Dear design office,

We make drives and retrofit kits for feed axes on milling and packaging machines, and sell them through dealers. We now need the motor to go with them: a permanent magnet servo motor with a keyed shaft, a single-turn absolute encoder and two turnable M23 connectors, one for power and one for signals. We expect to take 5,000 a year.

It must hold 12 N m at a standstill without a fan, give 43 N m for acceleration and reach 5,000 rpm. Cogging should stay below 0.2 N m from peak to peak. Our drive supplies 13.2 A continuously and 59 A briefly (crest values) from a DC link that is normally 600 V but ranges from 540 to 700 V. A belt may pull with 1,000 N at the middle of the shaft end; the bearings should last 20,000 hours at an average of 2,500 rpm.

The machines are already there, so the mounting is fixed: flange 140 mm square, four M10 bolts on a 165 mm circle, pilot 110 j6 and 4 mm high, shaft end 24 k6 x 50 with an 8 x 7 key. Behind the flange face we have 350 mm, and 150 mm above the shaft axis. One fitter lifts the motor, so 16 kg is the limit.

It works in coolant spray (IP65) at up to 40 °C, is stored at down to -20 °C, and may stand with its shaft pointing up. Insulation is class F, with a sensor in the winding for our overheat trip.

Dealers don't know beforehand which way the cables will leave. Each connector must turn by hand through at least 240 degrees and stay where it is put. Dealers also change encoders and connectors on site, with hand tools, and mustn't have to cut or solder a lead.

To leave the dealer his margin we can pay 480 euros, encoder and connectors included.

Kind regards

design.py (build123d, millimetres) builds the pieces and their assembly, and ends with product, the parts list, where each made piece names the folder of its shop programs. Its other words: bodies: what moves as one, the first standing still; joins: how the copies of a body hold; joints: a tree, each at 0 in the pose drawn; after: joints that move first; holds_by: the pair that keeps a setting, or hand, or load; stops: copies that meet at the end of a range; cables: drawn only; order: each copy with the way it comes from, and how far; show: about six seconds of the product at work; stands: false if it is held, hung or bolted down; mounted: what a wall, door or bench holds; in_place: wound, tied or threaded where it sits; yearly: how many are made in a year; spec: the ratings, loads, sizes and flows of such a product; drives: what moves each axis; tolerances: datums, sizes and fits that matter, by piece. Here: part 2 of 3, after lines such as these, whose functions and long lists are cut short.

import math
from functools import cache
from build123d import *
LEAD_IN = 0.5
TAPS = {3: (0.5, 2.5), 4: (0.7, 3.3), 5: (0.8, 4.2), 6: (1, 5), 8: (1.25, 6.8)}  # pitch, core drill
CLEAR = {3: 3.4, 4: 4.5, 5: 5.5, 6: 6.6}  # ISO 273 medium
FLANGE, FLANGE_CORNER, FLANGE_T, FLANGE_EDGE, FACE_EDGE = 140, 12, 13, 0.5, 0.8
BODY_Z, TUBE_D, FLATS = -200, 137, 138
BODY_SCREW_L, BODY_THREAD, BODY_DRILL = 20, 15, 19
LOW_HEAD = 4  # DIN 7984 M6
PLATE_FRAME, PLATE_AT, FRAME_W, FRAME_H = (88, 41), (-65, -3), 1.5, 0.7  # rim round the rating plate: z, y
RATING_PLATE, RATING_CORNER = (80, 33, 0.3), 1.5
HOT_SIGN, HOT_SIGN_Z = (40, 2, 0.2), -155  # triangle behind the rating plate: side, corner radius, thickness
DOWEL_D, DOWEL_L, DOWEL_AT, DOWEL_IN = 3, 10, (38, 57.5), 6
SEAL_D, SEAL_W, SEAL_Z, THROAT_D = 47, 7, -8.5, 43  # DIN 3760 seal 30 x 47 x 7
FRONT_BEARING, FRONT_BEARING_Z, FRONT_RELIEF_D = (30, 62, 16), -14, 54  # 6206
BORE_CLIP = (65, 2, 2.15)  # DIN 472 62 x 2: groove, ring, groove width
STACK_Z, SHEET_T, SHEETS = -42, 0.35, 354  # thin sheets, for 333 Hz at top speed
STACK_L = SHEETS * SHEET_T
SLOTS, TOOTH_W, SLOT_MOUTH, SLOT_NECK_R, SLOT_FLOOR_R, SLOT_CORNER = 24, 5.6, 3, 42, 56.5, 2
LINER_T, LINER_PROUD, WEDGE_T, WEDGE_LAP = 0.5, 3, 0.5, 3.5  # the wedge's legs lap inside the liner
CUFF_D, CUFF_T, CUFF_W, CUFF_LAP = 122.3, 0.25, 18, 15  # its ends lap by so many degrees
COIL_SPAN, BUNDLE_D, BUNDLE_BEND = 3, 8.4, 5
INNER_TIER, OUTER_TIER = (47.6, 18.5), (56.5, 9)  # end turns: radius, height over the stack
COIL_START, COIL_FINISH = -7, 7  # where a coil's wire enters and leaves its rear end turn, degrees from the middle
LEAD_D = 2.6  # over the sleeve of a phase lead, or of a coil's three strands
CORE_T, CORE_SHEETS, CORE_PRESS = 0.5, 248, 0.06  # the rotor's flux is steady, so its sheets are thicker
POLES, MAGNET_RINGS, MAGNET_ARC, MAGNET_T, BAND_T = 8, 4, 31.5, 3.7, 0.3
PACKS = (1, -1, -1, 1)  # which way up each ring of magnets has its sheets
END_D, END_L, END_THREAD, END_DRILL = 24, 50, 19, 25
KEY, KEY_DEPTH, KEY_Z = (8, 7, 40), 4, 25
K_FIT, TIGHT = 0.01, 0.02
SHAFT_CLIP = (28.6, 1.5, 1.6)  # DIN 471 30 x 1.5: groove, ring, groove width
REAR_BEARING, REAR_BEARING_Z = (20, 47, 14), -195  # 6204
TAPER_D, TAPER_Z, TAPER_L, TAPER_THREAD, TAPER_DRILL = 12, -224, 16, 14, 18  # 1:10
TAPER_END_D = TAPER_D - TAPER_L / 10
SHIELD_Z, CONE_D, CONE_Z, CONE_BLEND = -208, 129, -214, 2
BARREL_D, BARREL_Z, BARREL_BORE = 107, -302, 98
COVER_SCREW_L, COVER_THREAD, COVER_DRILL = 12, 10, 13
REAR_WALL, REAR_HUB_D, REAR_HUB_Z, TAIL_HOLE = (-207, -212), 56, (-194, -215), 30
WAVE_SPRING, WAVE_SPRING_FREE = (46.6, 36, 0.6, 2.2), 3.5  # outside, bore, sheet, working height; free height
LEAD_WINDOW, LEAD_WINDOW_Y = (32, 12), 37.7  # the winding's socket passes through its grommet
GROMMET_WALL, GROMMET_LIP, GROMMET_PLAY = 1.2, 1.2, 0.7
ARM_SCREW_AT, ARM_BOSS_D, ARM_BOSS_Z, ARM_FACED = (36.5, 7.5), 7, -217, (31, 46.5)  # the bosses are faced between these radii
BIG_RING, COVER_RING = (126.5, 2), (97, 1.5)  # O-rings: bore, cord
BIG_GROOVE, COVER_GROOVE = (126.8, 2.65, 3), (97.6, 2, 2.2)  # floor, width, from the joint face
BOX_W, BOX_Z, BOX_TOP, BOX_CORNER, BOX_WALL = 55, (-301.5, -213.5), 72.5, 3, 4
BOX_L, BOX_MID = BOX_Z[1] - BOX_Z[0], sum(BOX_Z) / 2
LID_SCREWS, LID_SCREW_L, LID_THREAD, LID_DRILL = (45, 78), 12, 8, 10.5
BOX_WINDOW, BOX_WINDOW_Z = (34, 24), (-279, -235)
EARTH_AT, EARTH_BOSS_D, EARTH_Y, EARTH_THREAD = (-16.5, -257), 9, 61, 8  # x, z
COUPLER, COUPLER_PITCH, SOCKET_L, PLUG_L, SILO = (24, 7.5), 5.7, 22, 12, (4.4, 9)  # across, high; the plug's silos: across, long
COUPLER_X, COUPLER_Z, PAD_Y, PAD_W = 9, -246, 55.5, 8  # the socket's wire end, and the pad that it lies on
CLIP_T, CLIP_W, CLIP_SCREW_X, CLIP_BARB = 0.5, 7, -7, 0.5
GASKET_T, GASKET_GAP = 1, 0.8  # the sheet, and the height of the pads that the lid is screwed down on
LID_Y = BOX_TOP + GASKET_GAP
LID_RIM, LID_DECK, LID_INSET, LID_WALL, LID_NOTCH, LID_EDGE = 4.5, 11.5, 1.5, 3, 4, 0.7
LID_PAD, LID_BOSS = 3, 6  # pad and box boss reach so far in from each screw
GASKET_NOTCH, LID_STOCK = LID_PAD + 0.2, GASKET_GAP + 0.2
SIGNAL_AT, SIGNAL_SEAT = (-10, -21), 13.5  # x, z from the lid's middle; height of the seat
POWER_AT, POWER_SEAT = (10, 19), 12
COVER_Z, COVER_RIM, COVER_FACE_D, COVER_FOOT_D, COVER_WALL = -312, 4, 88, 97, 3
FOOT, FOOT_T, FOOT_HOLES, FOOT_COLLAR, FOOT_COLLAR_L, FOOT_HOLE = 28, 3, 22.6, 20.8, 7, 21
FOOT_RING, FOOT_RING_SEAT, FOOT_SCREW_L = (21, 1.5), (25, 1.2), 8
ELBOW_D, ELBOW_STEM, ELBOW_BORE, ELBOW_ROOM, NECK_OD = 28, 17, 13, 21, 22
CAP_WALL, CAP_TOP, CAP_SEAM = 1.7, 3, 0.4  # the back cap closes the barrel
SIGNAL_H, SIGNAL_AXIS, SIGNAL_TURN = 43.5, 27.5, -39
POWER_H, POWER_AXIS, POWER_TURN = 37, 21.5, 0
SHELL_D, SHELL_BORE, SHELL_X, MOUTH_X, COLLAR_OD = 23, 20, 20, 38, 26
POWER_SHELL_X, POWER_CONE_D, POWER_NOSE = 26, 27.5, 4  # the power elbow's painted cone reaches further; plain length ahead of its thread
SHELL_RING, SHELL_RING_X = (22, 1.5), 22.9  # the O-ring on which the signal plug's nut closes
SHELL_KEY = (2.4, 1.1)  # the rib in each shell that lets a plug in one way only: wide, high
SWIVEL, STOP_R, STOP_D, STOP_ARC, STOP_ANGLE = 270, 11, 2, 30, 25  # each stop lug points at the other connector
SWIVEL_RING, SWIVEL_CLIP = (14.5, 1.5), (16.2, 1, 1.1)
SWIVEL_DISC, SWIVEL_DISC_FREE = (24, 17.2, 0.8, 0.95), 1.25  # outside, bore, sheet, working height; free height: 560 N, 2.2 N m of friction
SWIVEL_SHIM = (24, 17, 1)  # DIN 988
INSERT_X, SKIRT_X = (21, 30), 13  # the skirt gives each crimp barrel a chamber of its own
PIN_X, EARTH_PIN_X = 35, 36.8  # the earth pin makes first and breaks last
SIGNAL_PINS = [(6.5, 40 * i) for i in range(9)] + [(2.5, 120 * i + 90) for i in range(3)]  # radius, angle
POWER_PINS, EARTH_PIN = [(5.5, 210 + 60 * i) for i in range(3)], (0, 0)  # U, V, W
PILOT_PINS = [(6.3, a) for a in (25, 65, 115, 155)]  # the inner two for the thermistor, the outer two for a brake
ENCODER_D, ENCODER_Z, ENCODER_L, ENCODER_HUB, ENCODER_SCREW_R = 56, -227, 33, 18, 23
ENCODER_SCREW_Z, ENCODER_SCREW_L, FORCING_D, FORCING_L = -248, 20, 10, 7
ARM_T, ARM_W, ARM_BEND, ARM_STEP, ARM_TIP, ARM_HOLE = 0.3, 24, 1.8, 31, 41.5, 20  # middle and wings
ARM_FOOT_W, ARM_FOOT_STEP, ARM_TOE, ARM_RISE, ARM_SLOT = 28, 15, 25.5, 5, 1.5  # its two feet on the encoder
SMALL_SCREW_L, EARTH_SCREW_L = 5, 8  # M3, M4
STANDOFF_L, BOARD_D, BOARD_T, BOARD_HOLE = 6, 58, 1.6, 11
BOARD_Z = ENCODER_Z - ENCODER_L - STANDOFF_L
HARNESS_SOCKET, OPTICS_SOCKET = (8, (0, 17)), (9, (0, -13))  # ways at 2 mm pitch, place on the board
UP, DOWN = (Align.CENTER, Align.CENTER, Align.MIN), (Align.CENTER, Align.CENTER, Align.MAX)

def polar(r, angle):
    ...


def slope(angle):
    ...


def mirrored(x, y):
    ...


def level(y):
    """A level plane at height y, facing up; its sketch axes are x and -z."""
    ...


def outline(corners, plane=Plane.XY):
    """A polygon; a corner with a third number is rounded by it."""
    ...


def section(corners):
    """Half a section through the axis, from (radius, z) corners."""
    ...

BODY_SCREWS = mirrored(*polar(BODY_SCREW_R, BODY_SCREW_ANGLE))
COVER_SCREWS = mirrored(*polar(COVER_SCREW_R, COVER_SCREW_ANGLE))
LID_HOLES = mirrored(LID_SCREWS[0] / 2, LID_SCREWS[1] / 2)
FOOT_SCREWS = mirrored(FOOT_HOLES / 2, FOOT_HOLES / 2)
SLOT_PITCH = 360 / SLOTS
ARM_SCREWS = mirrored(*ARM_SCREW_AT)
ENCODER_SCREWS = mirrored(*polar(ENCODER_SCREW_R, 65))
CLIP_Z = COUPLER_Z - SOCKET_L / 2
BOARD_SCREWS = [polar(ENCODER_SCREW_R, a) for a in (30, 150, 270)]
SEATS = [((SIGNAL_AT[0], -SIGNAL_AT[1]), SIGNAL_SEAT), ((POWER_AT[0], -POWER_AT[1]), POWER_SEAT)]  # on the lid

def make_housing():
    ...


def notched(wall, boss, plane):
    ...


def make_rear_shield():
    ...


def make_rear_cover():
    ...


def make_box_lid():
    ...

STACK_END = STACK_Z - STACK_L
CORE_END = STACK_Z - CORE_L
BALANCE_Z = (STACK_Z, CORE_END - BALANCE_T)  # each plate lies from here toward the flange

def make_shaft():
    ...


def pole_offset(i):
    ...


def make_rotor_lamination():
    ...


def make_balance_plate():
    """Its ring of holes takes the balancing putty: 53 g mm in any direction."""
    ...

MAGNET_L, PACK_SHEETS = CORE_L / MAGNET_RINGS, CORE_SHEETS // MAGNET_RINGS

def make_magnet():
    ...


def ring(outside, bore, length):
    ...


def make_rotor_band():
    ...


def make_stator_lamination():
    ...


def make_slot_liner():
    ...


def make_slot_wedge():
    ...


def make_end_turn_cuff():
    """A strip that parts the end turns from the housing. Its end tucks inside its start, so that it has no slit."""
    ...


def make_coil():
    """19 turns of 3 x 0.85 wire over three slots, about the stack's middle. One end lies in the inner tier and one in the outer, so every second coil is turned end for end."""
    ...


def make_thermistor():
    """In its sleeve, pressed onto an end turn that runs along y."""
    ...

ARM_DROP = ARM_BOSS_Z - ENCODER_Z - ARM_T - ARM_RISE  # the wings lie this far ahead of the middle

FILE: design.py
def jogged(step, tip, inner, outer, plane):
    """A strip seen edge on: at the height inner in its middle, at outer beyond a step on each side."""
    t, r, up = ARM_T, ARM_BEND, outer > inner
    lower = [(step + t * up, inner, r + t * up), (step + t * up, outer, r + t * (not up)), (tip, outer)]
    upper = [(step + t * (not up), inner + t, r + t * (not up)), (step + t * (not up), outer + t, r + t * up), (tip, outer + t)]
    half = lower + upper[::-1]
    return outline(half + [(-c[0], *c[1:]) for c in half[::-1]], plane)


def make_torque_arm():
    """A crossed stator coupling. Its feet lie on the encoder's face at z = 0 and its wings on the shield; the middle touches neither.
    It gives 20 N/mm along the shaft, at 400 MPa a mm, and 450 N/mm across it; round it, it is stiff: 1,400 N m/rad."""
    high = ARM_RISE + ARM_DROP + ARM_T
    with BuildPart() as arm:
        extrude(jogged(ARM_STEP, ARM_TIP, ARM_RISE, ARM_RISE + ARM_DROP, Plane.XZ), amount=ARM_W / 2, both=True)
        extrude(jogged(ARM_FOOT_STEP, ARM_TOE, ARM_RISE, 0, Plane.YZ), amount=ARM_FOOT_W / 2, both=True)
        with Locations((0, 0, ARM_RISE)):
            Box(ARM_W + 2 * ARM_BEND + 4, ARM_W + 2, ARM_T, align=UP)  # fills the four root radii
        extrude(outline(arm_corners(ARM_TIP, ARM_TOE)), amount=high, mode=Mode.INTERSECT)
        with BuildSketch():
            Circle(ARM_HOLE / 2)
            with Locations(*ENCODER_SCREWS):
                Circle(CLEAR[3] / 2)
            with Locations(*ARM_SCREWS):
                SlotCenterToCenter(ARM_SLOT, CLEAR[3], rotation=90)  # slots for trimming the commutation angle, which is set on the taper
        extrude(amount=high, mode=Mode.SUBTRACT)
    return arm.part


def arm_corners(tip, toe):
    quarter = [(tip, ARM_W / 2, 2), (ARM_FOOT_W / 2, ARM_W / 2, 1), (ARM_FOOT_W / 2, toe, 2)]
    return [(u * x, v * y, r) for u, v in mirrored(1, 1) for x, y, r in quarter[:: u * v]]


DISC_Z, DISC_D = -18, 40  # code disc, behind the encoder's face


def make_encoder_body():
    """Its face lies at z = 0, its back toward -z."""
    r, hub = ENCODER_D / 2, ENCODER_HUB / 2 + 0.03
    with BuildPart() as body:
        revolve(section([(hub, 0), (r, 0, 0.5), (r, -ENCODER_L, 1), (hub, -ENCODER_L), (hub, DISC_Z - 4), (DISC_D / 2 + 1, DISC_Z - 4), (DISC_D / 2 + 1, DISC_Z + 2), (hub + 4, DISC_Z + 2),
                         (hub + 4, DISC_Z + 1.55), (hub, DISC_Z + 1.55)]), Axis.Z)
        with Locations(*ENCODER_SCREWS):
            Cylinder(3 / 2, 8, align=DOWN, mode=Mode.SUBTRACT)
        with Locations(*[(-x, y, -ENCODER_L) for x, y in BOARD_SCREWS]):
            Cylinder(3 / 2, 8, align=UP, mode=Mode.SUBTRACT)
    return body.part


def make_encoder_shaft():
    """Hollow shaft with the 1:10 taper, and the code disc on it. To force it off, the M5 screw is slackened and an M10 x 1 bolt is screwed in against its head."""
    hub, taper, seat = ENCODER_HUB / 2, TAPER_Z - ENCODER_Z, ENCODER_SCREW_Z - ENCODER_Z
    with BuildPart() as shaft:
        revolve(section([(TAPER_D / 2, taper), (hub, taper), (hub, DISC_Z + 1.5), (hub + 3, DISC_Z + 1.5), (hub + 3, DISC_Z), (DISC_D / 2, DISC_Z), (DISC_D / 2, DISC_Z - 1), (hub + 3, DISC_Z - 1),
                         (hub + 3, DISC_Z - 3.95), (hub, DISC_Z - 3.95), (hub, -ENCODER_L), (FORCING_D / 2, -ENCODER_L), (FORCING_D / 2, seat), (CLEAR[5] / 2, seat),
                         (CLEAR[5] / 2, taper - TAPER_L - 1), (TAPER_END_D / 2 - 0.05, taper - TAPER_L - 1)]), Axis.Z)
    return shaft.part


def make_feedback_board():
    with BuildPart() as board:
        Cylinder(BOARD_D / 2, BOARD_T, align=UP)
        Hole(BOARD_HOLE / 2)
        with Locations(*BOARD_SCREWS):
            Hole(3.2 / 2)
    return board.part


def socket(ways):
    """JST PH top-entry header; the slot in its front wall keys the plug."""
    with BuildPart() as header:
        Box(2 * ways + 1.9, 4.5, 6, align=UP)
        with Locations((0, 0, 1.5)):
            Box(2 * ways + 0.9, 3.5, 5, align=UP, mode=Mode.SUBTRACT)
            with Locations((0, -2, 1)):
                Box(2 * ways - 5, 1, 5, align=UP, mode=Mode.SUBTRACT)
    return header.part


def plug(ways):
    with BuildPart() as housing:
        with Locations((0, 0, 1.5)):
            Box(2 * ways + 0.9 + TIGHT, 3.5 + TIGHT, 4.5, align=UP)
            with Locations((0, -1.9, 1.2)):
                Box(2 * ways - 5.4, 0.7, 3.3, align=UP)
        with Locations((0, 0, 6)):
            Box(2 * ways + 1.8, 4.5, 2, align=UP)
    return housing.part


def make_harness_socket():
    return socket(HARNESS_SOCKET[0])


def make_harness_plug():
    return plug(HARNESS_SOCKET[0])


def make_optics_socket():
    return socket(OPTICS_SOCKET[0])


def make_optics_plug():
    return plug(OPTICS_SOCKET[0])


# ---------------------------------------------------------------- plug and socket in the terminal box

WAYS = [(i - 1.5) * COUPLER_PITCH for i in range(4)]  # U, V, W, and one for the thermistor's two contacts
WIRE_HOLES = [*((x, 0, 2.8) for x in WAYS[:3]), (WAYS[3], 1.1, 1.4), (WAYS[3], -1.1, 1.4)]
WIRE_IN, CLIP_GROOVE, LATCH = 4, 0.6, (5, 1, 0.6, 2)  # latch: wide, thick, barb, barb's length


def silos(play=0):
    """The outer two have cut corners, which key the plug."""
    a = SILO[0] / 2 + play
    square, keyed = [(a, a), (-a, a), (-a, -a), (a, -a)], [(a, a), (-a, a), (-a, 1 - a), (1 - a, -a), (a - 1, -a), (a, 1 - a)]
    return [outline([(x + u, v) for u, v in (keyed if x in (WAYS[0], WAYS[3]) else square)]) for x in WAYS]


def make_winding_socket():
    """The winding's leads enter at z = 0, the plug from -z. Its contacts are not drawn"""
    (width, high), (wide, _, barb, long) = COUPLER, LATCH
    with BuildPart() as housing:
        Box(width, high, SOCKET_L, align=DOWN)
        with Locations(*[(side * width / 2, 0, -SOCKET_L / 2) for side in (-1, 1)]):
            Box(2 * CLIP_GROOVE, high, CLIP_W + 0.1, mode=Mode.SUBTRACT)
        extrude(outline([(high / 2, -SOCKET_L), (high / 2 + barb, 1 + long - SOCKET_L), (high / 2, 1 + long - SOCKET_L)], Plane.YZ), amount=wide / 2, both=True)
        for silo in silos(0.05):
            extrude(Pos(0, 0, -SOCKET_L) * silo, amount=SILO[1] + 0.2, dir=(0, 0, 1), mode=Mode.SUBTRACT)
        for x, y, d in WIRE_HOLES:
            with Locations((x, y)):
                Cylinder(d / 2, WIRE_IN, align=DOWN, mode=Mode.SUBTRACT)
    return housing.part


def make_lid_plug():
    """Its shoulder lies at z = 0; the leads of the power connector enter from -z. Its contacts are not drawn"""
    (width, high), (wide, thick, barb, long) = COUPLER, LATCH
    y, hook = high / 2 + barb + 0.1, 1.05 + long
    latch = [(0, -PLUG_L), (y + thick, -PLUG_L), (y + thick, hook + long), (y, hook + long), (y - barb, hook + 0.6), (y - barb, hook), (y, hook), (y, 2 - PLUG_L), (0, 2 - PLUG_L)]
    with BuildPart() as housing:
        Box(width, high, PLUG_L, align=DOWN)
        extrude(outline(latch, Plane.YZ), amount=wide / 2, both=True)
        for silo in silos():
            extrude(silo, amount=SILO[1], dir=(0, 0, 1))
        for x, y, d in WIRE_HOLES:
            with Locations((x, y, -PLUG_L)):
                Cylinder(d / 2, WIRE_IN, align=UP, mode=Mode.SUBTRACT)
    return housing.part


def make_socket_clip():
    """About the socket's middle. Its arms lie in the socket's grooves and hook over its top; its tab takes the screw."""
    x, y, t, tab = COUPLER[0] / 2 - CLIP_GROOVE + 0.02, COUPLER[1] / 2, CLIP_T, CLIP_SCREW_X - COUPLER_X
    arm = [(x, -y), (x + t, -y), (x + t, y + 1.5), (x, y + 1.5), (x - CLIP_BARB, y + 0.4), (x - CLIP_BARB, y + 0.02), (x, y + 0.02)]
    with BuildPart() as clip:
        extrude(outline(arm), amount=CLIP_W / 2, both=True)
        mirror(about=Plane.YZ)
        extrude(outline([(tab - 3.5, -y - t), (x + t, -y - t), (x + t, -y), (tab - 3.5, -y)]), amount=CLIP_W / 2, both=True)
        with Locations((tab, -y)):
            Cylinder(CLEAR[3] / 2, 4 * t, rotation=(90, 0, 0), mode=Mode.SUBTRACT)
    return clip.part


# ---------------------------------------------------------------- gasket, plate, connectors


def make_lid_gasket():
    """As cut, before it is squeezed. It passes inside the four pads of the lid, which locate it."""
    with BuildPart() as gasket:
        extrude(notched(0, GASKET_NOTCH, Plane.XY), amount=GASKET_T)
        extrude(notched(BOX_WALL, LID_BOSS, Plane.XY), amount=GASKET_T, mode=Mode.SUBTRACT)
    return gasket.part


def make_lead_grommet():
    """The bearing wall lies below z = 0."""
    (length, width), wall = LEAD_WINDOW, REAR_WALL[0] - REAR_WALL[1]
    with BuildPart() as grommet:
        with BuildSketch(Plane.XY, Plane.XY.offset(-wall - GROMMET_LIP)):
            SlotOverall(length + 2 * GROMMET_LIP, width + 2 * GROMMET_LIP)
        extrude(amount=GROMMET_LIP)
        with BuildSketch():
            SlotOverall(length - GROMMET_PLAY, width - GROMMET_PLAY)
        extrude(amount=-wall)
        with BuildSketch():
            SlotOverall(length - 2 * GROMMET_WALL, width - 2 * GROMMET_WALL)
        extrude(amount=2 * wall, both=True, mode=Mode.SUBTRACT)
    return grommet.part


def make_rating_plate():
    with BuildPart() as plate:
        with BuildSketch():
            RectangleRounded(*RATING_PLATE[:2], RATING_CORNER)
        extrude(amount=RATING_PLATE[2])
    return plate.part


def make_hot_surface_sign():
    """A triangle that points along y."""
    side, corner, thick = HOT_SIGN
    high = side * slope(60) / 2
    with BuildPart() as sign:
        extrude(outline([(-side / 2, -high / 2, corner), (side / 2, -high / 2, corner), (0, high / 2, corner)]), amount=thick)
    return sign.part


def make_connector_foot():
    """It seats on z = 0; the lug on its top limits the swivel."""
    with BuildPart() as foot:
        with BuildSketch():
            RectangleRounded(FOOT, FOOT, 2.7)
            with Locations(*FOOT_SCREWS):
                Circle(3.2 / 2, mode=Mode.SUBTRACT)
        extrude(amount=FOOT_T)
        Cylinder(FOOT_COLLAR / 2, FOOT_COLLAR_L, align=DOWN)
        Hole(ELBOW_STEM / 2 + 0.03)
        chamfer(foot.faces().sort_by(Axis.Z)[-1].inner_wires().sort_by(SortBy.LENGTH)[-1].edges(), LEAD_IN)
        with BuildSketch(Plane.XY.offset(FOOT_T)):
            SlotArc(Edge.make_circle(STOP_R, start_angle=STOP_ANGLE - STOP_ARC / 2, end_angle=STOP_ANGLE + STOP_ARC / 2), STOP_D)
        extrude(amount=2)
    return foot.part


SWIVEL_GROOVE_Z = -FOOT_T - 3
SWIVEL_CLIP_Z = -FOOT_T - FOOT_COLLAR_L - SWIVEL_DISC[3] - SWIVEL_SHIM[2] - SWIVEL_CLIP[1]


def cap_room(height, axis, seam=0):
    """What the back cap takes of the barrel: it wraps round the back and leaves a window round the neck."""
    r, skirt, edge, brow = ELBOW_D, 7.5 + seam, 4 - seam, axis + 12 + seam
    side = [(-r, skirt), (seam - 3, skirt), (seam - 3, skirt - 3), (edge, skirt - 3), (edge, brow, 6 + seam), (r, brow), (r, height + 1), (-r, height + 1)]
    with BuildPart() as room:
        extrude(outline(side, Plane.XZ), amount=r, both=True)
        Cylinder(ELBOW_D / 2 - CAP_WALL, height - CAP_TOP, align=UP, mode=Mode.SUBTRACT)
    return room.part


def back_cap(height, axis):
    r = ELBOW_D / 2
    with BuildPart() as cap:
        revolve(section([(0, height), (r, height, 1.2), (r, 0), (0, 0)]), Axis.Z)
        add(cap_room(height, axis, CAP_SEAM), mode=Mode.INTERSECT)
        extrude(outline([(-r - 0.1, 5), (-r - 0.1, 9), (1 - r, 9), (1 - r, 17), (-r - 3, 17, 1), (-r - 3, 5, 1)], Plane.XZ), amount=3, both=True)  # latch
    return cap.part


def make_signal_cap():
    return back_cap(SIGNAL_H, SIGNAL_AXIS)


def make_power_cap():
    return back_cap(POWER_H, POWER_AXIS)


def elbow(height, axis, collar, bosses):
    """It stands on the foot at z = 0, with its neck along +x and its stem through the foot. collar: the outline of the neck's end."""
    r, stem, neck = ELBOW_D / 2, ELBOW_STEM / 2, NECK_OD / 2
    across = Plane((0, 0, axis), x_dir=(0, 1, 0), z_dir=(1, 0, 0))
    groove, floor, clip, end = SWIVEL_GROOVE_Z, stem - 1.15, SWIVEL_CLIP_Z + SWIVEL_CLIP[2], collar[-1][1]  # the circlip bears on its groove's lower flank
    with BuildPart() as body:
        revolve(section([(0, height), (r, height), (r, 3.6), (r - 1, 3.3), (r - 1, 0), (stem, 0), (stem, groove + 1), (floor, groove + 1), (floor, groove - 1), (stem, groove - 1), (stem, clip),
                         (SWIVEL_CLIP[0] / 2, clip), (SWIVEL_CLIP[0] / 2, clip - SWIVEL_CLIP[2]), (stem, clip - SWIVEL_CLIP[2]), (stem, clip - 2.2), (stem - LEAD_IN, clip - 2.7), (0, clip - 2.7)]), Axis.Z)
        add(cap_room(height, axis), mode=Mode.SUBTRACT)
        with Locations(*[(*polar(r + 1.2, a), 0) for a in (-45, 45)]):  # flutes for the screwdriver
            Cylinder(3.6, axis - 18, align=UP, mode=Mode.SUBTRACT)
            with Locations((0, 0, axis - 18)):
                Cone(3.6, 1.5, 8, align=UP, mode=Mode.SUBTRACT)
        revolve(across.location * section([(0, 0), (neck, 0), *collar, (0, end)]), Axis((0, 0, axis), (1, 0, 0)))
        if bosses:
            with Locations((12.5, 0, axis)):
                Cylinder(2.6, NECK_OD + 1.6, rotation=(90, 0, 0))
        with Locations((0, 0, height)):
            Cylinder(ELBOW_BORE / 2, 2 * height, align=DOWN, mode=Mode.SUBTRACT)
            Cylinder(ELBOW_ROOM / 2, height - 4, align=DOWN, mode=Mode.SUBTRACT)
        with Locations(across):
            Cylinder(SHELL_BORE / 2 - 1, SHELL_X, align=UP, mode=Mode.SUBTRACT)
            if end > SHELL_X:
                with Locations((0, 0, SHELL_X)):
                    Cylinder(SHELL_D / 2 - 0.5, end - SHELL_X, align=UP, mode=Mode.SUBTRACT)
        with BuildSketch():  # track of the foot's lug
            SlotArc(Edge.make_circle(STOP_R, start_angle=180 - (SWIVEL + STOP_ARC) / 2, end_angle=180 + (SWIVEL + STOP_ARC) / 2), STOP_D + 0.06)
        extrude(amount=2.3, mode=Mode.SUBTRACT)
    return body.part


def make_signal_elbow():
    return elbow(SIGNAL_H, SIGNAL_AXIS, [(NECK_OD / 2, SHELL_X - 4), (COLLAR_OD / 2, SHELL_X - 2), (COLLAR_OD / 2, SHELL_X)], bosses=True)


def make_power_elbow():
    return elbow(POWER_H, POWER_AXIS, [(NECK_OD / 2, SHELL_X - 4), (POWER_CONE_D / 2, SHELL_X + 1.5, 2), (SHELL_D / 2 + 0.6, POWER_SHELL_X)], bosses=False)


def threaded_shell(collar, nose):
    """M23 x 1, along z from the elbow's axis. collar: its outline up to the thread; nose: the plain length at its mouth."""
    r, neck, x, (wide, high) = SHELL_D / 2, (SHELL_BORE + TIGHT) / 2 - 1, SHELL_X, SHELL_KEY
    crests = [c for z in range(math.ceil(collar[-1][1]), MOUTH_X - nose) for c in ((r - 0.5, z + 0.1), (r, z + 0.45), (r, z + 0.55), (r - 0.5, z + 0.9))]
    with BuildPart() as shell:
        revolve(section([(neck - 0.8, x - 3), (neck, x - 3), (neck, x), *collar, *crests, (r - 0.5, MOUTH_X - 0.3), (r - 0.8, MOUTH_X), (SHELL_BORE / 2 + 0.3, MOUTH_X), (SHELL_BORE / 2, MOUTH_X - 0.3),
                         (SHELL_BORE / 2, INSERT_X[0]), (neck - 0.8, INSERT_X[0])]), Axis.Z)
        with Locations((0, SHELL_BORE / 2 - high / 2 + 0.1, INSERT_X[0])):
            Box(wide, high + 0.2, MOUTH_X - 0.5 - INSERT_X[0], align=UP)
    return shell.part


def make_signal_shell():
    collar, floor, x, half = COLLAR_OD / 2, SHELL_RING[0] / 2, SHELL_RING_X, SHELL_RING[1] / 2 + 0.25
    return threaded_shell([(collar, SHELL_X), (collar, x - half - 0.4), (collar - 0.4, x - half), (floor, x - half), (floor, x + half), (SHELL_D / 2 + 0.3, x + half), (SHELL_D / 2, x + 4)], 1)


def make_power_shell():
    seat = (SHELL_D + TIGHT) / 2 - 0.5
    return threaded_shell([(seat, SHELL_X), (seat, POWER_SHELL_X)], POWER_NOSE)


def insert(*kinds):
    wide, high = SHELL_KEY
    with BuildPart() as block:
        revolve(section([(0, SKIRT_X), (SHELL_BORE / 2 - 1.85, SKIRT_X), (SHELL_BORE / 2 - 1.85, INSERT_X[0]), ((SHELL_BORE + TIGHT) / 2, INSERT_X[0]), ((SHELL_BORE + TIGHT) / 2, INSERT_X[1]), (0, INSERT_X[1])]), Axis.Z)
        with Locations((0, SHELL_BORE / 2)):
            Box(wide + 0.1, 2 * high + 0.1, MOUTH_X, align=UP, mode=Mode.SUBTRACT)
        for pins, d in kinds:
            with Locations(*[polar(*p) for p in pins]):
                Cylinder((d - TIGHT) / 2, MOUTH_X, align=UP, mode=Mode.SUBTRACT)
                Cylinder(0.8 * d + 0.05, INSERT_X[0], align=UP, mode=Mode.SUBTRACT)
    return block.part


def make_signal_insert():
    return insert((SIGNAL_PINS, 1))


def make_power_insert():
    return insert(([*POWER_PINS, EARTH_PIN], 2), (PILOT_PINS, 1))


CRIMP_X = INSERT_X[0] - 3


def contact(d, tip=PIN_X):
    with BuildPart() as pin:
        revolve(section([(0, CRIMP_X), (0.8 * d, CRIMP_X), (0.8 * d, INSERT_X[0]), (d / 2, INSERT_X[0]), (d / 2, tip, 0.4 * d), (0, tip)]), Axis.Z)
    return pin.part


def make_fine_contact():
    return contact(1)


def make_power_contact():
    return contact(2)


def make_earth_contact():
    return contact(2, EARTH_PIN_X)


# ---------------------------------------------------------------- standard parts


def ball_path(size):
    bore, outside, width = size
    return (bore + outside) / 4, 0.15 * (outside - bore)  # pitch radius, ball


def inner_ring(size):
    """With its balls."""
    bore, _, width = size
    pitch, ball = ball_path(size)
    with BuildPart() as race:
        revolve(section([(bore / 2, 0, 1), (pitch - 0.3 * ball, 0), (pitch - 0.3 * ball, width), (bore / 2, width, 1)]), Axis.Z)
        with Locations((0, 0, width / 2)):
            with PolarLocations(pitch, 9):
                Sphere(ball / 2, rotation=(0, 90, 0))
    return race.part


def outer_ring(size):
    """With its two shields."""
    _, outside, width = size
    pitch, ball = ball_path(size)
    land, lip = pitch + 0.35 * ball, pitch - 0.3 * ball + 0.04
    with BuildPart() as race:
        revolve(section([(outside / 2, 0, 1), (outside / 2, width, 1), (land, width), (land, width - 0.4), (lip, width - 0.4), (lip, width - 0.9), (land, width - 0.9),
                         (land, 0.9), (lip, 0.9), (lip, 0.4), (land, 0.4), (land, 0)]), Axis.Z)
        with Locations((0, 0, width / 2)):
            Torus(pitch, ball / 2 + 0.02, mode=Mode.SUBTRACT)
    return race.part


def make_shaft_seal():
    """The air side lies on z = 0."""
    r, h, w = FRONT_BEARING[0] / 2, (SEAL_D - FRONT_BEARING[0]) / 2, SEAL_W
    case = [(0.93, 0), (1, 0.1), (1, 0.9), (0.93, 1), (0.76, 1), (0.72, 0.95), (0.72, 0.28)]
    lip = [(0.3, 0.28), (0.25, 0.42), (0.3, 0.56), (0.3, 0.76), (0.36, 0.8), (0.36, 0.88), (0.3, 0.95), (0.23, 0.95), (0, 0.72), (0.205, 0.28), (0.22, 0)]
    with BuildPart() as seal:
        revolve(section([(r + a * h, b * w) for a, b in case] + [(r + a * w, b * w) for a, b in lip]), Axis.Z)
        with Locations((0, 0, 0.66 * w)):
            Torus(r + 0.34 * w, 0.07 * w)  # garter spring
    return seal.part


def make_key():
    with BuildPart() as key:
        with BuildSketch():
            SlotOverall(KEY[2], KEY[0])
        extrude(amount=KEY[1])
        chamfer(key.faces().sort_by(Axis.Z)[0].edges() + key.faces().sort_by(Axis.Z)[-1].edges(), 0.3)
    return key.part

def shaft_circlip(groove, thick, lug, back, hole, wide, gap):
    inner, across = groove / 2, gap / 2 + wide / 2
    with BuildPart() as clip:
        with BuildSketch() as flat:
            with Locations((0, 0.2 * back)):
                Circle(inner + 0.8 * back)
            with Locations((-across, -0.6 * inner), (across, -0.6 * inner)):
                Rectangle(wide, inner + lug, align=(Align.CENTER, Align.MAX))
            Circle(inner + lug, mode=Mode.INTERSECT)
            Circle(inner, mode=Mode.SUBTRACT)
            Rectangle(gap, inner + 2 * lug, align=(Align.CENTER, Align.MAX), mode=Mode.SUBTRACT)
            fillet(flat.vertices(), 0.15 * back)
            down = math.sqrt((inner + lug - hole) ** 2 - across**2)
            with Locations((-across, -down), (across, -down)):
                Circle(hole / 2, mode=Mode.SUBTRACT)
        extrude(amount=thick)
    return clip.part


def make_shaft_circlip():
    return shaft_circlip(*SHAFT_CLIP[:2], lug=5, back=3.5, hole=2, wide=4, gap=4.2)


def make_swivel_circlip():
    return shaft_circlip(*SWIVEL_CLIP[:2], lug=3.8, back=2.3, hole=1.7, wide=3.4, gap=3.3)


def make_bore_circlip(lug=7.3, back=5.5, hole=2.5, gap=8.1):
    outer = BORE_CLIP[0] / 2
    reach, across = outer - lug + hole, gap / 2 + hole
    turn = math.asin(across / reach)
    with BuildPart() as clip:
        with BuildSketch() as flat:
            Circle(outer + back)
            with Locations((0, -0.2 * back)):
                Circle(outer - 0.8 * back, mode=Mode.SUBTRACT)
            with Locations(Rot(0, 0, math.degrees(turn)) * Pos(-gap / 4, -outer)):
                Rectangle(2 * hole + gap / 2, 2 * lug)
            mirror(about=Plane.YZ)
            Circle(outer, mode=Mode.INTERSECT)
            Rectangle(gap, 2 * outer, align=(Align.CENTER, Align.MAX), mode=Mode.SUBTRACT)
            fillet(flat.vertices(), 0.2 * back)
            with Locations(*[(side * across, -reach * math.cos(turn)) for side in (-1, 1)]):
                Circle(hole / 2, mode=Mode.SUBTRACT)
        extrude(amount=BORE_CLIP[1])
    return clip.part


def wave_washer(outside, bore, thick, high):
    wave = (high - thick) / 2
    rim = lambda d: Edge.make_spline([(*polar(d / 2, a), wave + wave * math.cos(math.radians(3 * a))) for a in range(0, 360, 10)], periodic=True)
    with BuildPart() as washer:
        extrude(Face.make_surface_from_curves(rim(bore), rim(outside)), amount=thick, dir=(0, 0, 1))
    return washer.part


def make_swivel_spring():
    """As fitted: its outer edge stands on z = 0, and its inner edge bears on the foot."""
    outside, bore, thick, high = SWIVEL_DISC
    with BuildPart() as disc:
        revolve(section([(outside / 2, 0), (outside / 2, thick), (bore / 2, high), (bore / 2, high - thick)]), Axis.Z)
    return disc.part


def o_ring(bore, cord):
    with BuildPart() as seal:
        Torus((bore + cord) / 2, cord / 2)
    return seal.part


def cap_screw(d, length, high=0):
    """ISO 4762, or DIN 7984 with a lower head."""
    high = high or d
    head, key = {3: (5.5, 2.5), 4: (7, 3), 5: (8.5, 4), 6: (10, 5)}[d]
    tip = 0.12 * d
    with BuildPart() as screw:
        revolve(section([(0, high), (0.45 * head, high), (head / 2, high - 0.1 * d), (head / 2, 0), (d / 2, 0), (d / 2, tip - length), (d / 2 - tip, -length), (0, -length)]), Axis.Z)
        with BuildSketch(Plane.XY.offset(high)):
            RegularPolygon(key / 2, 6, major_radius=False)
        extrude(amount=-0.55 * high, mode=Mode.SUBTRACT)
    return screw.part


def make_foot_screw(head=5.7, high=1.65, key=2):
    """ISO 7380 M3."""
    r, length = 3 / 2, FOOT_SCREW_L
    with BuildPart() as screw:
        with BuildSketch(Plane.XZ):
            with BuildLine():
                rim = Polyline((r, high), (0, high), (0, -length), (r - 0.35, -length), (r, 0.35 - length), (r, 0), (head / 2, 0), (head / 2, 0.3))
                RadiusArc(rim @ 0, rim @ 1, 3.5)
            make_face()
        revolve(axis=Axis.Z)
        with BuildSketch(Plane.XY.offset(high)):
            RegularPolygon(key / 2, 6, major_radius=False)
        extrude(amount=-1.1, mode=Mode.SUBTRACT)
    return screw.part


def make_dowel():
    with BuildPart() as pin:
        Cylinder(DOWEL_D / 2, DOWEL_L, align=UP)
        chamfer(pin.edges().filter_by(GeomType.CIRCLE), 0.3)
    return pin.part


def make_standoff():
    with BuildPart() as standoff:
        with BuildSketch():
            RegularPolygon(5.5 / 2, 6, major_radius=False, rotation=30)
        extrude(amount=STANDOFF_L)
        Cylinder(3 / 2, 6, align=DOWN)
        with Locations((0, 0, STANDOFF_L)):
            Cylinder(3 / 2, 4.5, align=DOWN, mode=Mode.SUBTRACT)
    return standoff.part


LUG_T, LUG_BARREL, LUG_END = 0.8, 4, 11.8
LOCK_WASHER = (7, 4.6, 1.2)  # DIN 7980 M4, pressed flat


def make_earth_washer():
    outside, bore, thick = LOCK_WASHER
    with BuildPart() as washer:
        Cylinder(outside / 2, thick, align=UP)
        Hole(bore / 2)
        with Locations(Location((outside / 2, 0, thick / 2), (30, 0, 0))):
            Box(outside / 2, 0.25, 4 * thick, mode=Mode.SUBTRACT)
    return washer.part


def make_earth_lug():
    """The wire leaves along +x."""
    with BuildPart() as lug:
        with BuildSketch():
            Circle(8.5 / 2)
            Rectangle(7.6, 0.85 * LUG_BARREL, align=(Align.MIN, Align.CENTER))
            Circle(4.3 / 2, mode=Mode.SUBTRACT)
        extrude(amount=LUG_T)
        with BuildSketch(Plane.YZ.offset(7)):
            with Locations((0, LUG_BARREL / 2)):
                Circle(LUG_BARREL / 2)
                Circle(LUG_BARREL / 2 - LUG_T, mode=Mode.SUBTRACT)
        extrude(amount=LUG_END - 7)
    return lug.part


# ---------------------------------------------------------------- places

AXIS_H = FLANGE / 2
MOTOR = Location(Plane((0, 0, AXIS_H), x_dir=(0, 1, 0), z_dir=(1, 0, 0)))
FLIP = Rot(0, 180, 0)
LID = MOTOR * level(LID_Y).location * Pos(0, -BOX_MID)
SIGNAL_FOOT = LID * Pos(*SEATS[0][0], SIGNAL_SEAT) * Rot(0, 0, -90)
POWER_FOOT = LID * Pos(*SEATS[1][0], POWER_SEAT) * Rot(0, 0, 90)
FEET = (SIGNAL_FOOT, POWER_FOOT)
SIGNAL_ELBOW = SIGNAL_FOOT * Pos(0, 0, FOOT_T) * Rot(0, 0, SIGNAL_TURN)
POWER_ELBOW = POWER_FOOT * Pos(0, 0, FOOT_T) * Rot(0, 0, POWER_TURN - 180)
ELBOWS = (SIGNAL_ELBOW, POWER_ELBOW)
SIGNAL_SHELL = SIGNAL_ELBOW * Pos(0, 0, SIGNAL_AXIS) * Plane.YZ.location
POWER_SHELL = POWER_ELBOW * Pos(0, 0, POWER_AXIS) * Plane.YZ.location
BOARD = MOTOR * Pos(0, 0, BOARD_Z) * FLIP
HARNESS_PLUG, OPTICS_PLUG = (BOARD * Pos(*at, BOARD_T) for _, at in (HARNESS_SOCKET, OPTICS_SOCKET))
EARTH = MOTOR * level(EARTH_Y).location * Pos(EARTH_AT[0], -EARTH_AT[1]) * Rot(0, 0, -90)
SOCKET = MOTOR * Pos(COUPLER_X, PAD_Y + CLIP_T + COUPLER[1] / 2, COUPLER_Z)
PLUG = SOCKET * Pos(0, 0, -SOCKET_L)
FRONT_RINGS = MOTOR * Pos(0, 0, FRONT_BEARING_Z - FRONT_BEARING[2])
REAR_RINGS = MOTOR * Pos(0, 0, REAR_BEARING_Z - REAR_BEARING[2])
COILS, SENSOR_COIL = SLOTS // 2, 2


def on_axis(z, angle=0):
    return MOTOR * Pos(0, 0, z) * Rot(0, 0, angle)


def coil_angle(k):
    return (2 * k + 0.5) * SLOT_PITCH


def magnet_angle(i):
    return 360 * i / POLES + PACKS[i // POLES] * pole_offset(i)


def rotor_sheet_place(i):
    return on_axis(STACK_Z - (i + 1) * CORE_T) if PACKS[i // PACK_SHEETS] > 0 else on_axis(STACK_Z - i * CORE_T) * FLIP


CUFFS = (on_axis(STACK_Z, coil_angle(1) - CUFF_LAP / 2), on_axis(STACK_END - CUFF_W, coil_angle(0) - CUFF_LAP / 2))  # each lap lies between two outer end turns
THERMISTOR = on_axis(STACK_END - INNER_TIER[1], coil_angle(SENSOR_COIL)) * Pos(polar(INNER_TIER[0], 7.5)[0], 0) * FLIP

if __name__ == "__main__":
    stator_sheet, rotor_sheet, liner, wedge, magnet = make_stator_lamination(), make_rotor_lamination(), make_slot_liner(), make_slot_wedge(), make_magnet()
    balance_plate, foot, fine_contact, power_contact = make_balance_plate(), make_connector_foot(), make_fine_contact(), make_power_contact()
    body_screw, cover_screw, lid_screw, foot_screw = cap_screw(6, BODY_SCREW_L, LOW_HEAD), cap_screw(4, COVER_SCREW_L), cap_screw(3, LID_SCREW_L), make_foot_screw()
    small_screw, standoff, cuff, swivel_shim = cap_screw(3, SMALL_SCREW_L), make_standoff(), make_end_turn_cuff(), ring(*SWIVEL_SHIM)
    foot_ring, swivel_ring, swivel_spring, swivel_clip = o_ring(*FOOT_RING), o_ring(*SWIVEL_RING), make_swivel_spring(), make_swivel_circlip()
    assembly = Compound(children=[
        MOTOR * make_housing(),  # Housing-1
        MOTOR * make_rear_shield(),  # Rear shield-1
        MOTOR * make_rear_cover(),  # Rear cover-1
        LID * make_box_lid(),  # Box lid-1
        LID * Pos(0, 0, -GASKET_GAP) * make_lid_gasket(),  # Lid gasket-1
        MOTOR * Plane((FLATS / 2, PLATE_AT[1], PLATE_AT[0]), x_dir=(0, 0, 1), z_dir=(1, 0, 0)).location * make_rating_plate(),  # Rating plate-1
        MOTOR * Plane((FLATS / 2, 0, HOT_SIGN_Z), x_dir=(0, 0, -1), z_dir=(1, 0, 0)).location * make_hot_surface_sign(),  # Hot-surface sign-1
        *[on_axis(STACK_Z - (i + 1) * SHEET_T) * stator_sheet for i in range(SHEETS)],  # Stator lamination
        *[on_axis(STACK_END - LINER_PROUD, i * SLOT_PITCH) * liner for i in range(SLOTS)],  # Slot liner
        *[on_axis(STACK_END - LINER_PROUD, i * SLOT_PITCH) * wedge for i in range(SLOTS)],  # Slot wedge
        *[on_axis(STACK_Z - STACK_L / 2, coil_angle(k)) * Rot(180 * (k % 2), 0, 0) * make_coil() for k in range(COILS)],  # Stator coil
        *[place * cuff for place in CUFFS],  # End turn cuff
        THERMISTOR * make_thermistor(),  # Thermistor-1
        MOTOR * Pos(0, LEAD_WINDOW_Y, REAR_WALL[0]) * make_lead_grommet(),  # Lead grommet-1
        MOTOR * make_shaft(),  # Shaft-1
        MOTOR * level(END_D / 2 - KEY_DEPTH).location * Pos(0, -KEY_Z) * Rot(0, 0, 90) * make_key(),  # Parallel key-1
        *[on_axis(z) * balance_plate for z in BALANCE_Z],  # Balance plate
        *[rotor_sheet_place(i) * rotor_sheet for i in range(CORE_SHEETS)],  # Rotor lamination
        *[on_axis(STACK_Z - (i // POLES + 1) * MAGNET_L, magnet_angle(i)) * magnet for i in range(POLES * MAGNET_RINGS)],  # Rotor magnet
        on_axis(CORE_END) * make_rotor_band(),  # Rotor band-1
        FRONT_RINGS * inner_ring(FRONT_BEARING),  # Front bearing inner ring-1
        FRONT_RINGS * outer_ring(FRONT_BEARING),  # Front bearing outer ring-1
        REAR_RINGS * inner_ring(REAR_BEARING),  # Rear bearing inner ring-1
        REAR_RINGS * outer_ring(REAR_BEARING),  # Rear bearing outer ring-1
        FRONT_RINGS * Pos(0, 0, -BORE_CLIP[1]) * make_bore_circlip(),  # Bore circlip-1
        on_axis(FRONT_BEARING_Z) * make_shaft_circlip(),  # Shaft circlip-1
        REAR_RINGS * Pos(0, 0, -WAVE_SPRING[3]) * wave_washer(*WAVE_SPRING),  # Bearing wave spring-1
        on_axis(SEAL_Z + SEAL_W) * FLIP * make_shaft_seal(),  # Shaft seal-1
        on_axis(BODY_Z + BIG_GROOVE[2] + BIG_GROOVE[1] / 2) * o_ring(*BIG_RING),  # Shield O-ring-1
        on_axis(BARREL_Z + COVER_GROOVE[2] + COVER_GROOVE[1] / 2) * o_ring(*COVER_RING),  # Cover O-ring-1
        MOTOR * Pos(*DOWEL_AT, BODY_Z + DOWEL_IN - DOWEL_L) * make_dowel(),  # Dowel-1
        *[MOTOR * Pos(x, y, SHIELD_Z) * FLIP * body_screw for x, y in BODY_SCREWS],  # Body screw
        *[MOTOR * Pos(x, y, BARREL_Z - COVER_RIM) * FLIP * cover_screw for x, y in COVER_SCREWS],  # Cover screw
        *[LID * Pos(x, y, LID_RIM) * lid_screw for x, y in LID_HOLES],  # Lid screw
        on_axis(ENCODER_Z) * make_encoder_body(),  # Encoder body-1
        on_axis(ENCODER_Z) * make_encoder_shaft(),  # Encoder shaft-1
        on_axis(ENCODER_SCREW_Z) * FLIP * cap_screw(5, ENCODER_SCREW_L),  # Encoder screw-1
        on_axis(ENCODER_Z) * make_torque_arm(),  # Torque arm-1
        *[MOTOR * Pos(x, y, ENCODER_Z + ARM_T) * small_screw for x, y in ENCODER_SCREWS],  # Arm screw
        *[MOTOR * Pos(x, y, ARM_BOSS_Z - ARM_T) * FLIP * small_screw for x, y in ARM_SCREWS],  # Wing screw
        *[BOARD * Pos(x, y, -STANDOFF_L) * standoff for x, y in BOARD_SCREWS],  # Standoff
        BOARD * make_feedback_board(),  # Feedback board-1
        *[BOARD * Pos(x, y, BOARD_T) * small_screw for x, y in BOARD_SCREWS],  # Board screw
        HARNESS_PLUG * make_harness_socket(),  # Harness socket-1
        HARNESS_PLUG * make_harness_plug(),  # Harness plug-1
        OPTICS_PLUG * make_optics_socket(),  # Optics socket-1
        OPTICS_PLUG * make_optics_plug(),  # Optics plug-1
        EARTH * make_earth_lug(),  # Earth lug-1
        EARTH * Pos(0, 0, LUG_T) * make_earth_washer(),  # Earth washer-1
        EARTH * Pos(0, 0, LUG_T + LOCK_WASHER[2]) * cap_screw(4, EARTH_SCREW_L),  # Earth screw-1
        SOCKET * Pos(0, 0, -SOCKET_L / 2) * make_socket_clip(),  # Socket clip-1
        MOTOR * level(PAD_Y + CLIP_T).location * Pos(CLIP_SCREW_X, -CLIP_Z) * small_screw,  # Clip screw-1
        SOCKET * make_winding_socket(),  # Winding socket-1
        PLUG * make_lid_plug(),  # Lid plug-1
        *[place * foot for place in FEET],  # Connector foot
        *[place * Pos(0, 0, FOOT_RING[1] / 2 - FOOT_RING_SEAT[1]) * foot_ring for place in FEET],  # Foot O-ring
        *[place * Pos(x, y, FOOT_T) * foot_screw for place in FEET for x, y in FOOT_SCREWS],  # Foot screw
        SIGNAL_ELBOW * make_signal_elbow(),  # Signal elbow-1
        POWER_ELBOW * make_power_elbow(),  # Power elbow-1
        SIGNAL_ELBOW * make_signal_cap(),  # Signal cap-1
        POWER_ELBOW * make_power_cap(),  # Power cap-1
        SIGNAL_SHELL * make_signal_shell(),  # Signal shell-1
        POWER_SHELL * make_power_shell(),  # Power shell-1
        SIGNAL_SHELL * Pos(0, 0, SHELL_RING_X) * o_ring(*SHELL_RING),  # Shell O-ring-1
        SIGNAL_SHELL * make_signal_insert(),  # Signal insert-1
        POWER_SHELL * make_power_insert(),  # Power insert-1
        *[SIGNAL_SHELL * Pos(*polar(*pin)) * fine_contact for pin in SIGNAL_PINS],  # Signal contact
        *[POWER_SHELL * Pos(*polar(*pin)) * power_contact for pin in POWER_PINS],  # Power contact
        POWER_SHELL * Pos(*polar(*EARTH_PIN)) * make_earth_contact(),  # Earth contact-1
        *[POWER_SHELL * Pos(*polar(*pin)) * fine_contact for pin in PILOT_PINS],  # Pilot contact
        *[place * Pos(0, 0, SWIVEL_GROOVE_Z) * swivel_ring for place in ELBOWS],  # Swivel O-ring
        *[place * Pos(0, 0, SWIVEL_CLIP_Z + SWIVEL_CLIP[1] + SWIVEL_SHIM[2]) * swivel_spring for place in ELBOWS],  # Swivel disc spring
        *[place * Pos(0, 0, SWIVEL_CLIP_Z + SWIVEL_CLIP[1]) * swivel_shim for place in ELBOWS],  # Swivel shim ring
        *[place * Pos(0, 0, SWIVEL_CLIP_Z) * swivel_clip for place in ELBOWS],  # Swivel circlip
    ])


# ---------------------------------------------------------------- product


def spot(place, point=(0, 0, 0)):
    return [round(v, 2) for v in (place * Pos(*point)).position]


def way(place, direction):
    return [round(v, 3) for v in ((place * Pos(*direction)).position - place.position).normalized()]


def via(point, direction, place=MOTOR, body="frame"):
    return [body, spot(place, point), way(place, direction)]


def copies(name, count):
    return [f"{name}-{i + 1}" for i in range(count)]


def coil_top(k, turn):
    """Where a lead leaves the rear end of coil k."""
    r, high = OUTER_TIER if k % 2 else INNER_TIER
    return (*polar(r - 0.3, coil_angle(k) + turn), STACK_END - high - BUNDLE_D / 2)


def coil_link(a, b, end, run):
    """The three strands of coil a, sleeved, from its finish round to one end of coil b."""
    first, last = coil_angle(a) + COIL_FINISH, coil_angle(b) + end
    angles = [first + (last - first) * (i + 1) / (len(run) + 1) for i in range(len(run))]
    between = [via((*polar(r, t), CROWN_Z - high), (*polar(1, t + 90), 0)) for t, (r, high) in zip(angles, run)]
    return {"d": LEAD_D, "finish": "yellow plastic", "through": [via(coil_top(a, COIL_FINISH), (*polar(1, first + 90), -1)), *between, via(coil_top(b, end), (*polar(1, last + 90), 1))]}


CROWN_Z = STACK_END - INNER_TIER[1] - BUNDLE_D / 2
STEM_END = SWIVEL_CLIP_Z - 2


def into_power_elbow(lane, pin):
    """Up the stem in its own lane, and round into its chamber at the back of a contact."""
    return [via((*lane, STEM_END), (0, 0, 1), POWER_ELBOW), via((*lane, 6), (0, 0, 1), POWER_ELBOW, "power elbow"),
            *(via((*polar(*pin), x), (0, 0, 1), POWER_SHELL, "power elbow") for x in (SKIRT_X - 1, CRIMP_X))]


def winding_lead(d, finish, start, window, hole):
    """From the winding through the bearing wall and the box floor to the socket."""
    (x, y), (u, v, _) = window, WIRE_HOLES[hole]
    wall = [via((x, y, z), (0, 0, -1)) for z in (REAR_WALL[0] + 1, REAR_WALL[1] - 5)]
    floor = via((0.3 * x + 0.6 * (COUPLER_X + u), BARREL_BORE / 2, BOX_WINDOW_Z[1] + 5 + v), (0.3, 1, -0.15))
    return {"d": d, "finish": finish, "through": [*start, *wall, floor, *(via((u, v, z), (0, 0, -1), SOCKET) for z in (3, -WIRE_IN))]}


def lid_lead(d, finish, hole, x, lane, pin):
    """From the plug to the power connector, in a loop that lets the lid be held 50 above the box. x: where it passes over the plug."""
    (u, v, _), bend = WIRE_HOLES[hole], 3.7 * d
    loop = [via(((u + x) / 2, 8.3, -PLUG_L - 9 + v), (x - u, 16, 0), PLUG), via((x, 16.5, -PLUG_L), (0, 0, 1), PLUG), via((lane[0] - bend, lane[1], STEM_END - bend), (1, 0, 0), POWER_ELBOW)]
    return {"d": d, "finish": finish, "through": [*(via((u, v, z), (0, 0, -1), PLUG) for z in (WIRE_IN - PLUG_L, -PLUG_L - 1)), *loop, *into_power_elbow(lane, pin)]}


def sensor_lead(side):
    return [via((0, 2 * side, BUNDLE_D / 2 + 2), (0, 0, 1), THERMISTOR)]


def lead_out(k, toward):
    return [via(coil_top(k, COIL_START), (*toward, -1))]


stator_sheets, rotor_sheets = copies("Stator lamination", SHEETS), copies("Rotor lamination", CORE_SHEETS)
liners, wedges, coils, magnets = copies("Slot liner", SLOTS), copies("Slot wedge", SLOTS), copies("Stator coil", COILS), copies("Rotor magnet", POLES * MAGNET_RINGS)
signal_unit = ["Signal elbow-1", "Signal shell-1", "Signal insert-1", *copies("Signal contact", len(SIGNAL_PINS))]
power_unit = ["Power elbow-1", "Power shell-1", "Power insert-1", *copies("Power contact", len(POWER_PINS)), "Earth contact-1", *copies("Pilot contact", len(PILOT_PINS))]
FRONT, REAR, TOP, BELOW = [1, 0, 0], [-1, 0, 0], [0, 0, 1], [0, 0, -1]
DEAD = (360 - SWIVEL) / 2
SIGNAL_RANGE = [STOP_ANGLE - DEAD - SWIVEL - SIGNAL_TURN, STOP_ANGLE - DEAD - SIGNAL_TURN]
POWER_RANGE = [STOP_ANGLE + DEAD - 180 - POWER_TURN, STOP_ANGLE + 180 - DEAD - POWER_TURN]
SIGNAL = "M23 angled receptacle, turnable, 12 pins, 160 V 7 A"
POWER = "M23 angled receptacle, turnable, 3 + earth + 4 pins, 630 V 30 A"
ENCODER = "optical encoder 56, single-turn absolute with motor data memory on a UART, sine and cosine 1 Vpp about 2.5 V, 512 lines, 5 V, 1:10 taper, M10 x 1 forcing thread, 12000 rpm"
COUPLING = "wire-to-wire, keyed and latched, 3 power ways at 5.7 pitch and 2 signal ways, 630 V 30 A, 125 C"
BOARD_PLUGS = "wire-to-board, PH pattern, 2 mm pitch, keyed, 2 A, heat-resistant grade, 125 C"
BEARING_6206, BEARING_6204 = "deep groove ball bearing 6206-2Z C3, 30 x 62 x 16", "deep groove ball bearing 6204-2Z C3, 20 x 47 x 14"


def put(names, side, travel):
    return {"put": [names] if isinstance(names, str) else names, "from": side, "travel": travel}


def made(folder, material, finish, **more):
    return {"folder": folder, "material": material, "finish": finish, **more}


def bought(name, material, finish, grams, **more):
    return {"bought": name, "material": material, "finish": finish, "grams": grams, **more}


def thread(d, start, end, male=False):
    return {"male": male, "d": d, "pitch": TAPS[d][0], "from": list(start), "to": list(end)}


def screw(d, length, finish="zinc steel", lock=" thread lock"):
    return {"bought": f"ISO4762 M{d}x{length}{lock}", "finish": finish}


def fit(d, z, size, **more):
    return {"at": [d / 2, 0, z], "size": size, **more}


def placed(r, z, band):
    return {"at": [r, 0, z], "place": band}


def seal_ring(size):
    return {"bought": f"ORING {size[0]}x{size[1]}", "material": "rubber FKM", "finish": "black rubber"}


PAINT = "#1b1b1d paint"

product = {
    "name": "Permanent magnet servo motor, 12 N m, with encoder",
    "yearly": 5000,
    "pieces": {
        "Housing": made("housing", "aluminium A356", PAINT),  # T6, yield 210 MPa: the tightest shrink fit puts 150 into its thinnest wall, 175 at -20 C
        "Rear shield": made("rear_shield", "aluminium A356", PAINT),
        "Rear cover": made("rear_cover", "aluminium A380", PAINT),
        "Box lid": made("box_lid", "aluminium A380", PAINT),
        "Lid gasket": made("lid_gasket", "rubber NBR", "black rubber"),
        "Rating plate": made("rating_plate", "PET", "#d8d8dc plastic"),
        "Hot-surface sign": bought("warning sign ISO 7010 W017, hot surface, 40 mm, self-adhesive polyester, 150 C", "PET", "yellow plastic", 0.2),
        "Stator lamination": made("stator_lamination", "electrical steel M270-35A", "grey steel"),  # about 140 W of iron loss at 5,000 rpm, 65 W at 3,000
        "Slot liner": made("slot_liner", "PPSU", "#efe6c8 plastic"),
        "Slot wedge": made("slot_wedge", "PPSU", "#e6d9a8 plastic"),
        "End turn cuff": made("end_turn_cuff", "PPSU", "#efe6c8 plastic"),
        "Shaft": made("shaft", "steel C45", "bright steel"),  # the seal's track is induction hardened to 55 HRC before grinding
        "Balance plate": made("balance_plate", "stainless steel 304", "stainless steel"),
        "Rotor lamination": made("rotor_lamination", "electrical steel M400-50A", "grey steel"),
        "Torque arm": made("torque_arm", "stainless spring steel 301", "stainless steel"),
        "Feedback board": made("feedback_board", "FR4", "green plastic"),
        "Stator coil": bought("enamelled copper wire 0.85, class 200, 19 turns of 3 strands", "copper", "copper", 112),
        "Thermistor": bought("NTC thermistor 10 k, sleeved, 200 C", "silicone", "white plastic", 0.5),
        "Rotor magnet": bought(f"NdFeB arc magnet N38SH, {MAGNET_ARC} deg x 3.7 x 31, radially oriented, unmagnetised, nickel plated", "neodymium magnet", "nickel", 17.9),
        "Rotor band": bought("glass fibre banding tape with epoxy, 3 layers of 0.1", "glass fibre", "#b9c4a0 plastic", 17),
        "Parallel key": bought("parallel key DIN6885 A 8 x 7 x 40, steel C45", "steel C45", "bright steel", 16.8),
        "Front bearing inner ring": bought(BEARING_6206, "bearing steel 100Cr6", "bright steel", 85),
        "Front bearing outer ring": bought(BEARING_6206, "bearing steel 100Cr6", "bright steel", 115),
        "Rear bearing inner ring": bought(BEARING_6204, "bearing steel 100Cr6", "bright steel", 44),
        "Rear bearing outer ring": bought(BEARING_6204, "bearing steel 100Cr6", "bright steel", 62),
        "Bore circlip": bought("bore circlip DIN 472 62 x 2, groove 65 x 2.15", "spring steel", "blackened spring steel", 12),
        "Shaft circlip": bought("shaft circlip DIN 471 30 x 1.5, groove 28.6 x 1.6", "spring steel", "blackened spring steel", 3.2),
        "Bearing wave spring": bought(f"wave spring washer for bearing 6204, 46.6 x 36 x 0.6, 190 N, free height {WAVE_SPRING_FREE}", "spring steel", "bright steel", 3.2, flexible=True),
        "Shaft seal": bought("rotary shaft seal 30 x 47 x 7, type A, FKM", "rubber FKM", "#35211f rubber", 16),
        "Shield O-ring": seal_ring(BIG_RING),
        "Cover O-ring": seal_ring(COVER_RING),
        "Foot O-ring": seal_ring(FOOT_RING),
        "Shell O-ring": seal_ring(SHELL_RING),
        "Swivel O-ring": seal_ring(SWIVEL_RING),
        "Dowel": {"bought": f"ISO2338 {DOWEL_D}x{DOWEL_L}"},
        "Body screw": bought(f"low head cap screw DIN 7984 M6x{BODY_SCREW_L}, 8.8, thread lock", "bolt steel 23MnB4", PAINT, 6, threads=[thread(6, (0, 0, 0), (0, 0, -BODY_SCREW_L), True)]),
        "Cover screw": screw(4, COVER_SCREW_L, PAINT),
        "Lid screw": screw(3, LID_SCREW_L, PAINT),
        "Foot screw": {"bought": f"ISO7380 M3x{FOOT_SCREW_L} thread lock", "finish": PAINT},
        "Encoder screw": screw(5, ENCODER_SCREW_L),
        "Arm screw": screw(3, SMALL_SCREW_L),
        "Board screw": screw(3, SMALL_SCREW_L),
        "Wing screw": screw(3, SMALL_SCREW_L),
        "Clip screw": screw(3, SMALL_SCREW_L),
        "Earth screw": screw(4, EARTH_SCREW_L, lock=""),  # its thread stays bare, to conduct
        "Earth washer": bought("spring lock washer M4, DIN 7980, square section, 4.1 x 7 x 1.2", "spring steel", "zinc steel", 0.2),
        "Lead grommet": bought(f"oval grommet for a {LEAD_WINDOW[0]} x {LEAD_WINDOW[1]} slot, 5 mm panel, silicone, 180 C", "silicone", "black rubber", 1, flexible=True),
        "Encoder body": bought(ENCODER, "aluminium", "aluminium", 150, threads=[*(thread(3, (x, y, 0), (x, y, -8)) for x, y in ENCODER_SCREWS),
                                                                               *(thread(3, (x, y, -ENCODER_L), (x, y, 8 - ENCODER_L)) for x, y in BOARD_SCREWS)]),
        "Encoder shaft": bought(ENCODER, "stainless steel 303", "stainless steel", 50,
                                threads=[{"male": False, "d": FORCING_D, "pitch": 1, "from": [0, 0, -ENCODER_L], "to": [0, 0, FORCING_L - ENCODER_L]}]),
        "Standoff": bought("male-female hexagon standoff M3 x 6 + 6, 5.5 across flats, brass", "brass", "brass", 1.4,
                           threads=[thread(3, (0, 0, 0), (0, 0, -6), True), thread(3, (0, 0, STANDOFF_L), (0, 0, STANDOFF_L - 4.5))]),
        "Harness socket": bought(f"top-entry header, 8 ways, {BOARD_PLUGS}", "PA46", "white plastic", 0.5),
        "Harness plug": bought(f"crimp plug, 8 ways, {BOARD_PLUGS}", "PA46", "white plastic", 0.5),
        "Optics socket": bought(f"top-entry header, 9 ways, {BOARD_PLUGS}", "PA46", "white plastic", 0.5),
        "Optics plug": bought(f"crimp plug, 9 ways, {BOARD_PLUGS}", "PA46", "white plastic", 0.5),
        "Winding socket": bought(f"socket housing with crimp contacts, {COUPLING}", "PBT-GF30 V0", "#e8e4d8 plastic", 6),
        "Lid plug": bought(f"plug housing with crimp contacts, {COUPLING}", "PBT-GF30 V0", "#e8e4d8 plastic", 5),
        "Socket clip": bought("snap-in mounting clip for a 24 mm socket housing, M3", "stainless spring steel 301", "stainless steel", 1.4, flexible=True),
        "Earth lug": bought("crimp ring terminal M4, bare, 1.5-2.5 mm2", "copper, tinned", "tin", 0.7),
        # Foot, swivel O-ring, disc spring, shim ring and circlip are sold with each receptacle, as a set.
        "Connector foot": bought("M23 receptacle flange 28 x 28, for turnable elbows", "zinc", PAINT, 18),
        "Signal elbow": bought(SIGNAL, "zinc", PAINT, 48),
        "Signal cap": bought(SIGNAL, "zinc", PAINT, 30),
        "Signal shell": bought(SIGNAL, "zinc", "#a9a46c zinc", 15),
        "Signal insert": bought(SIGNAL, "PBT-GF30 V0", "#1f2a22 plastic", 4),
        "Signal contact": bought(SIGNAL, "brass", "gold", 0.15),
        "Power elbow": bought(POWER, "zinc", PAINT, 50),
        "Power cap": bought(POWER, "zinc", PAINT, 26),
        "Power shell": bought(POWER, "zinc", "#a9956c zinc", 15),
        "Power insert": bought(POWER, "PBT-GF30 V0", "#1f2a22 plastic", 4),
        "Power contact": bought(POWER, "brass", "gold", 0.6),
        "Earth contact": bought(POWER, "brass", "gold", 0.65),
        "Pilot contact": bought(POWER, "brass", "gold", 0.15),
        "Swivel disc spring": bought(f"disc spring 24 x 17.2 x 0.8, 560 N, free height {SWIVEL_DISC_FREE}", "spring steel 51CrV4", "blackened spring steel", 1.4, flexible=True),
        "Swivel shim ring": bought("shim ring 17 x 24 x 1, steel, DIN 988", "steel strip, cold rolled", "steel", 1.8),
        "Swivel circlip": bought("shaft circlip DIN 471 17 x 1, groove 16.2 x 1.1", "spring steel", "blackened spring steel", 0.8),
    },
    "bodies": {
        "frame": ["Housing-1"],
        "rotor": ["Shaft-1", "Parallel key-1", *copies("Balance plate", 2), *rotor_sheets, *magnets, "Rotor band-1", "Front bearing inner ring-1", "Rear bearing inner ring-1",
                  "Shaft circlip-1", "Encoder shaft-1", "Encoder screw-1"],
        "signal elbow": [*signal_unit, "Signal cap-1", "Shell O-ring-1", "Swivel O-ring-1", "Swivel disc spring-1", "Swivel shim ring-1", "Swivel circlip-1"],
        "power elbow": [*power_unit, "Power cap-1", "Swivel O-ring-2", "Swivel disc spring-2", "Swivel shim ring-2", "Swivel circlip-2"],
    },
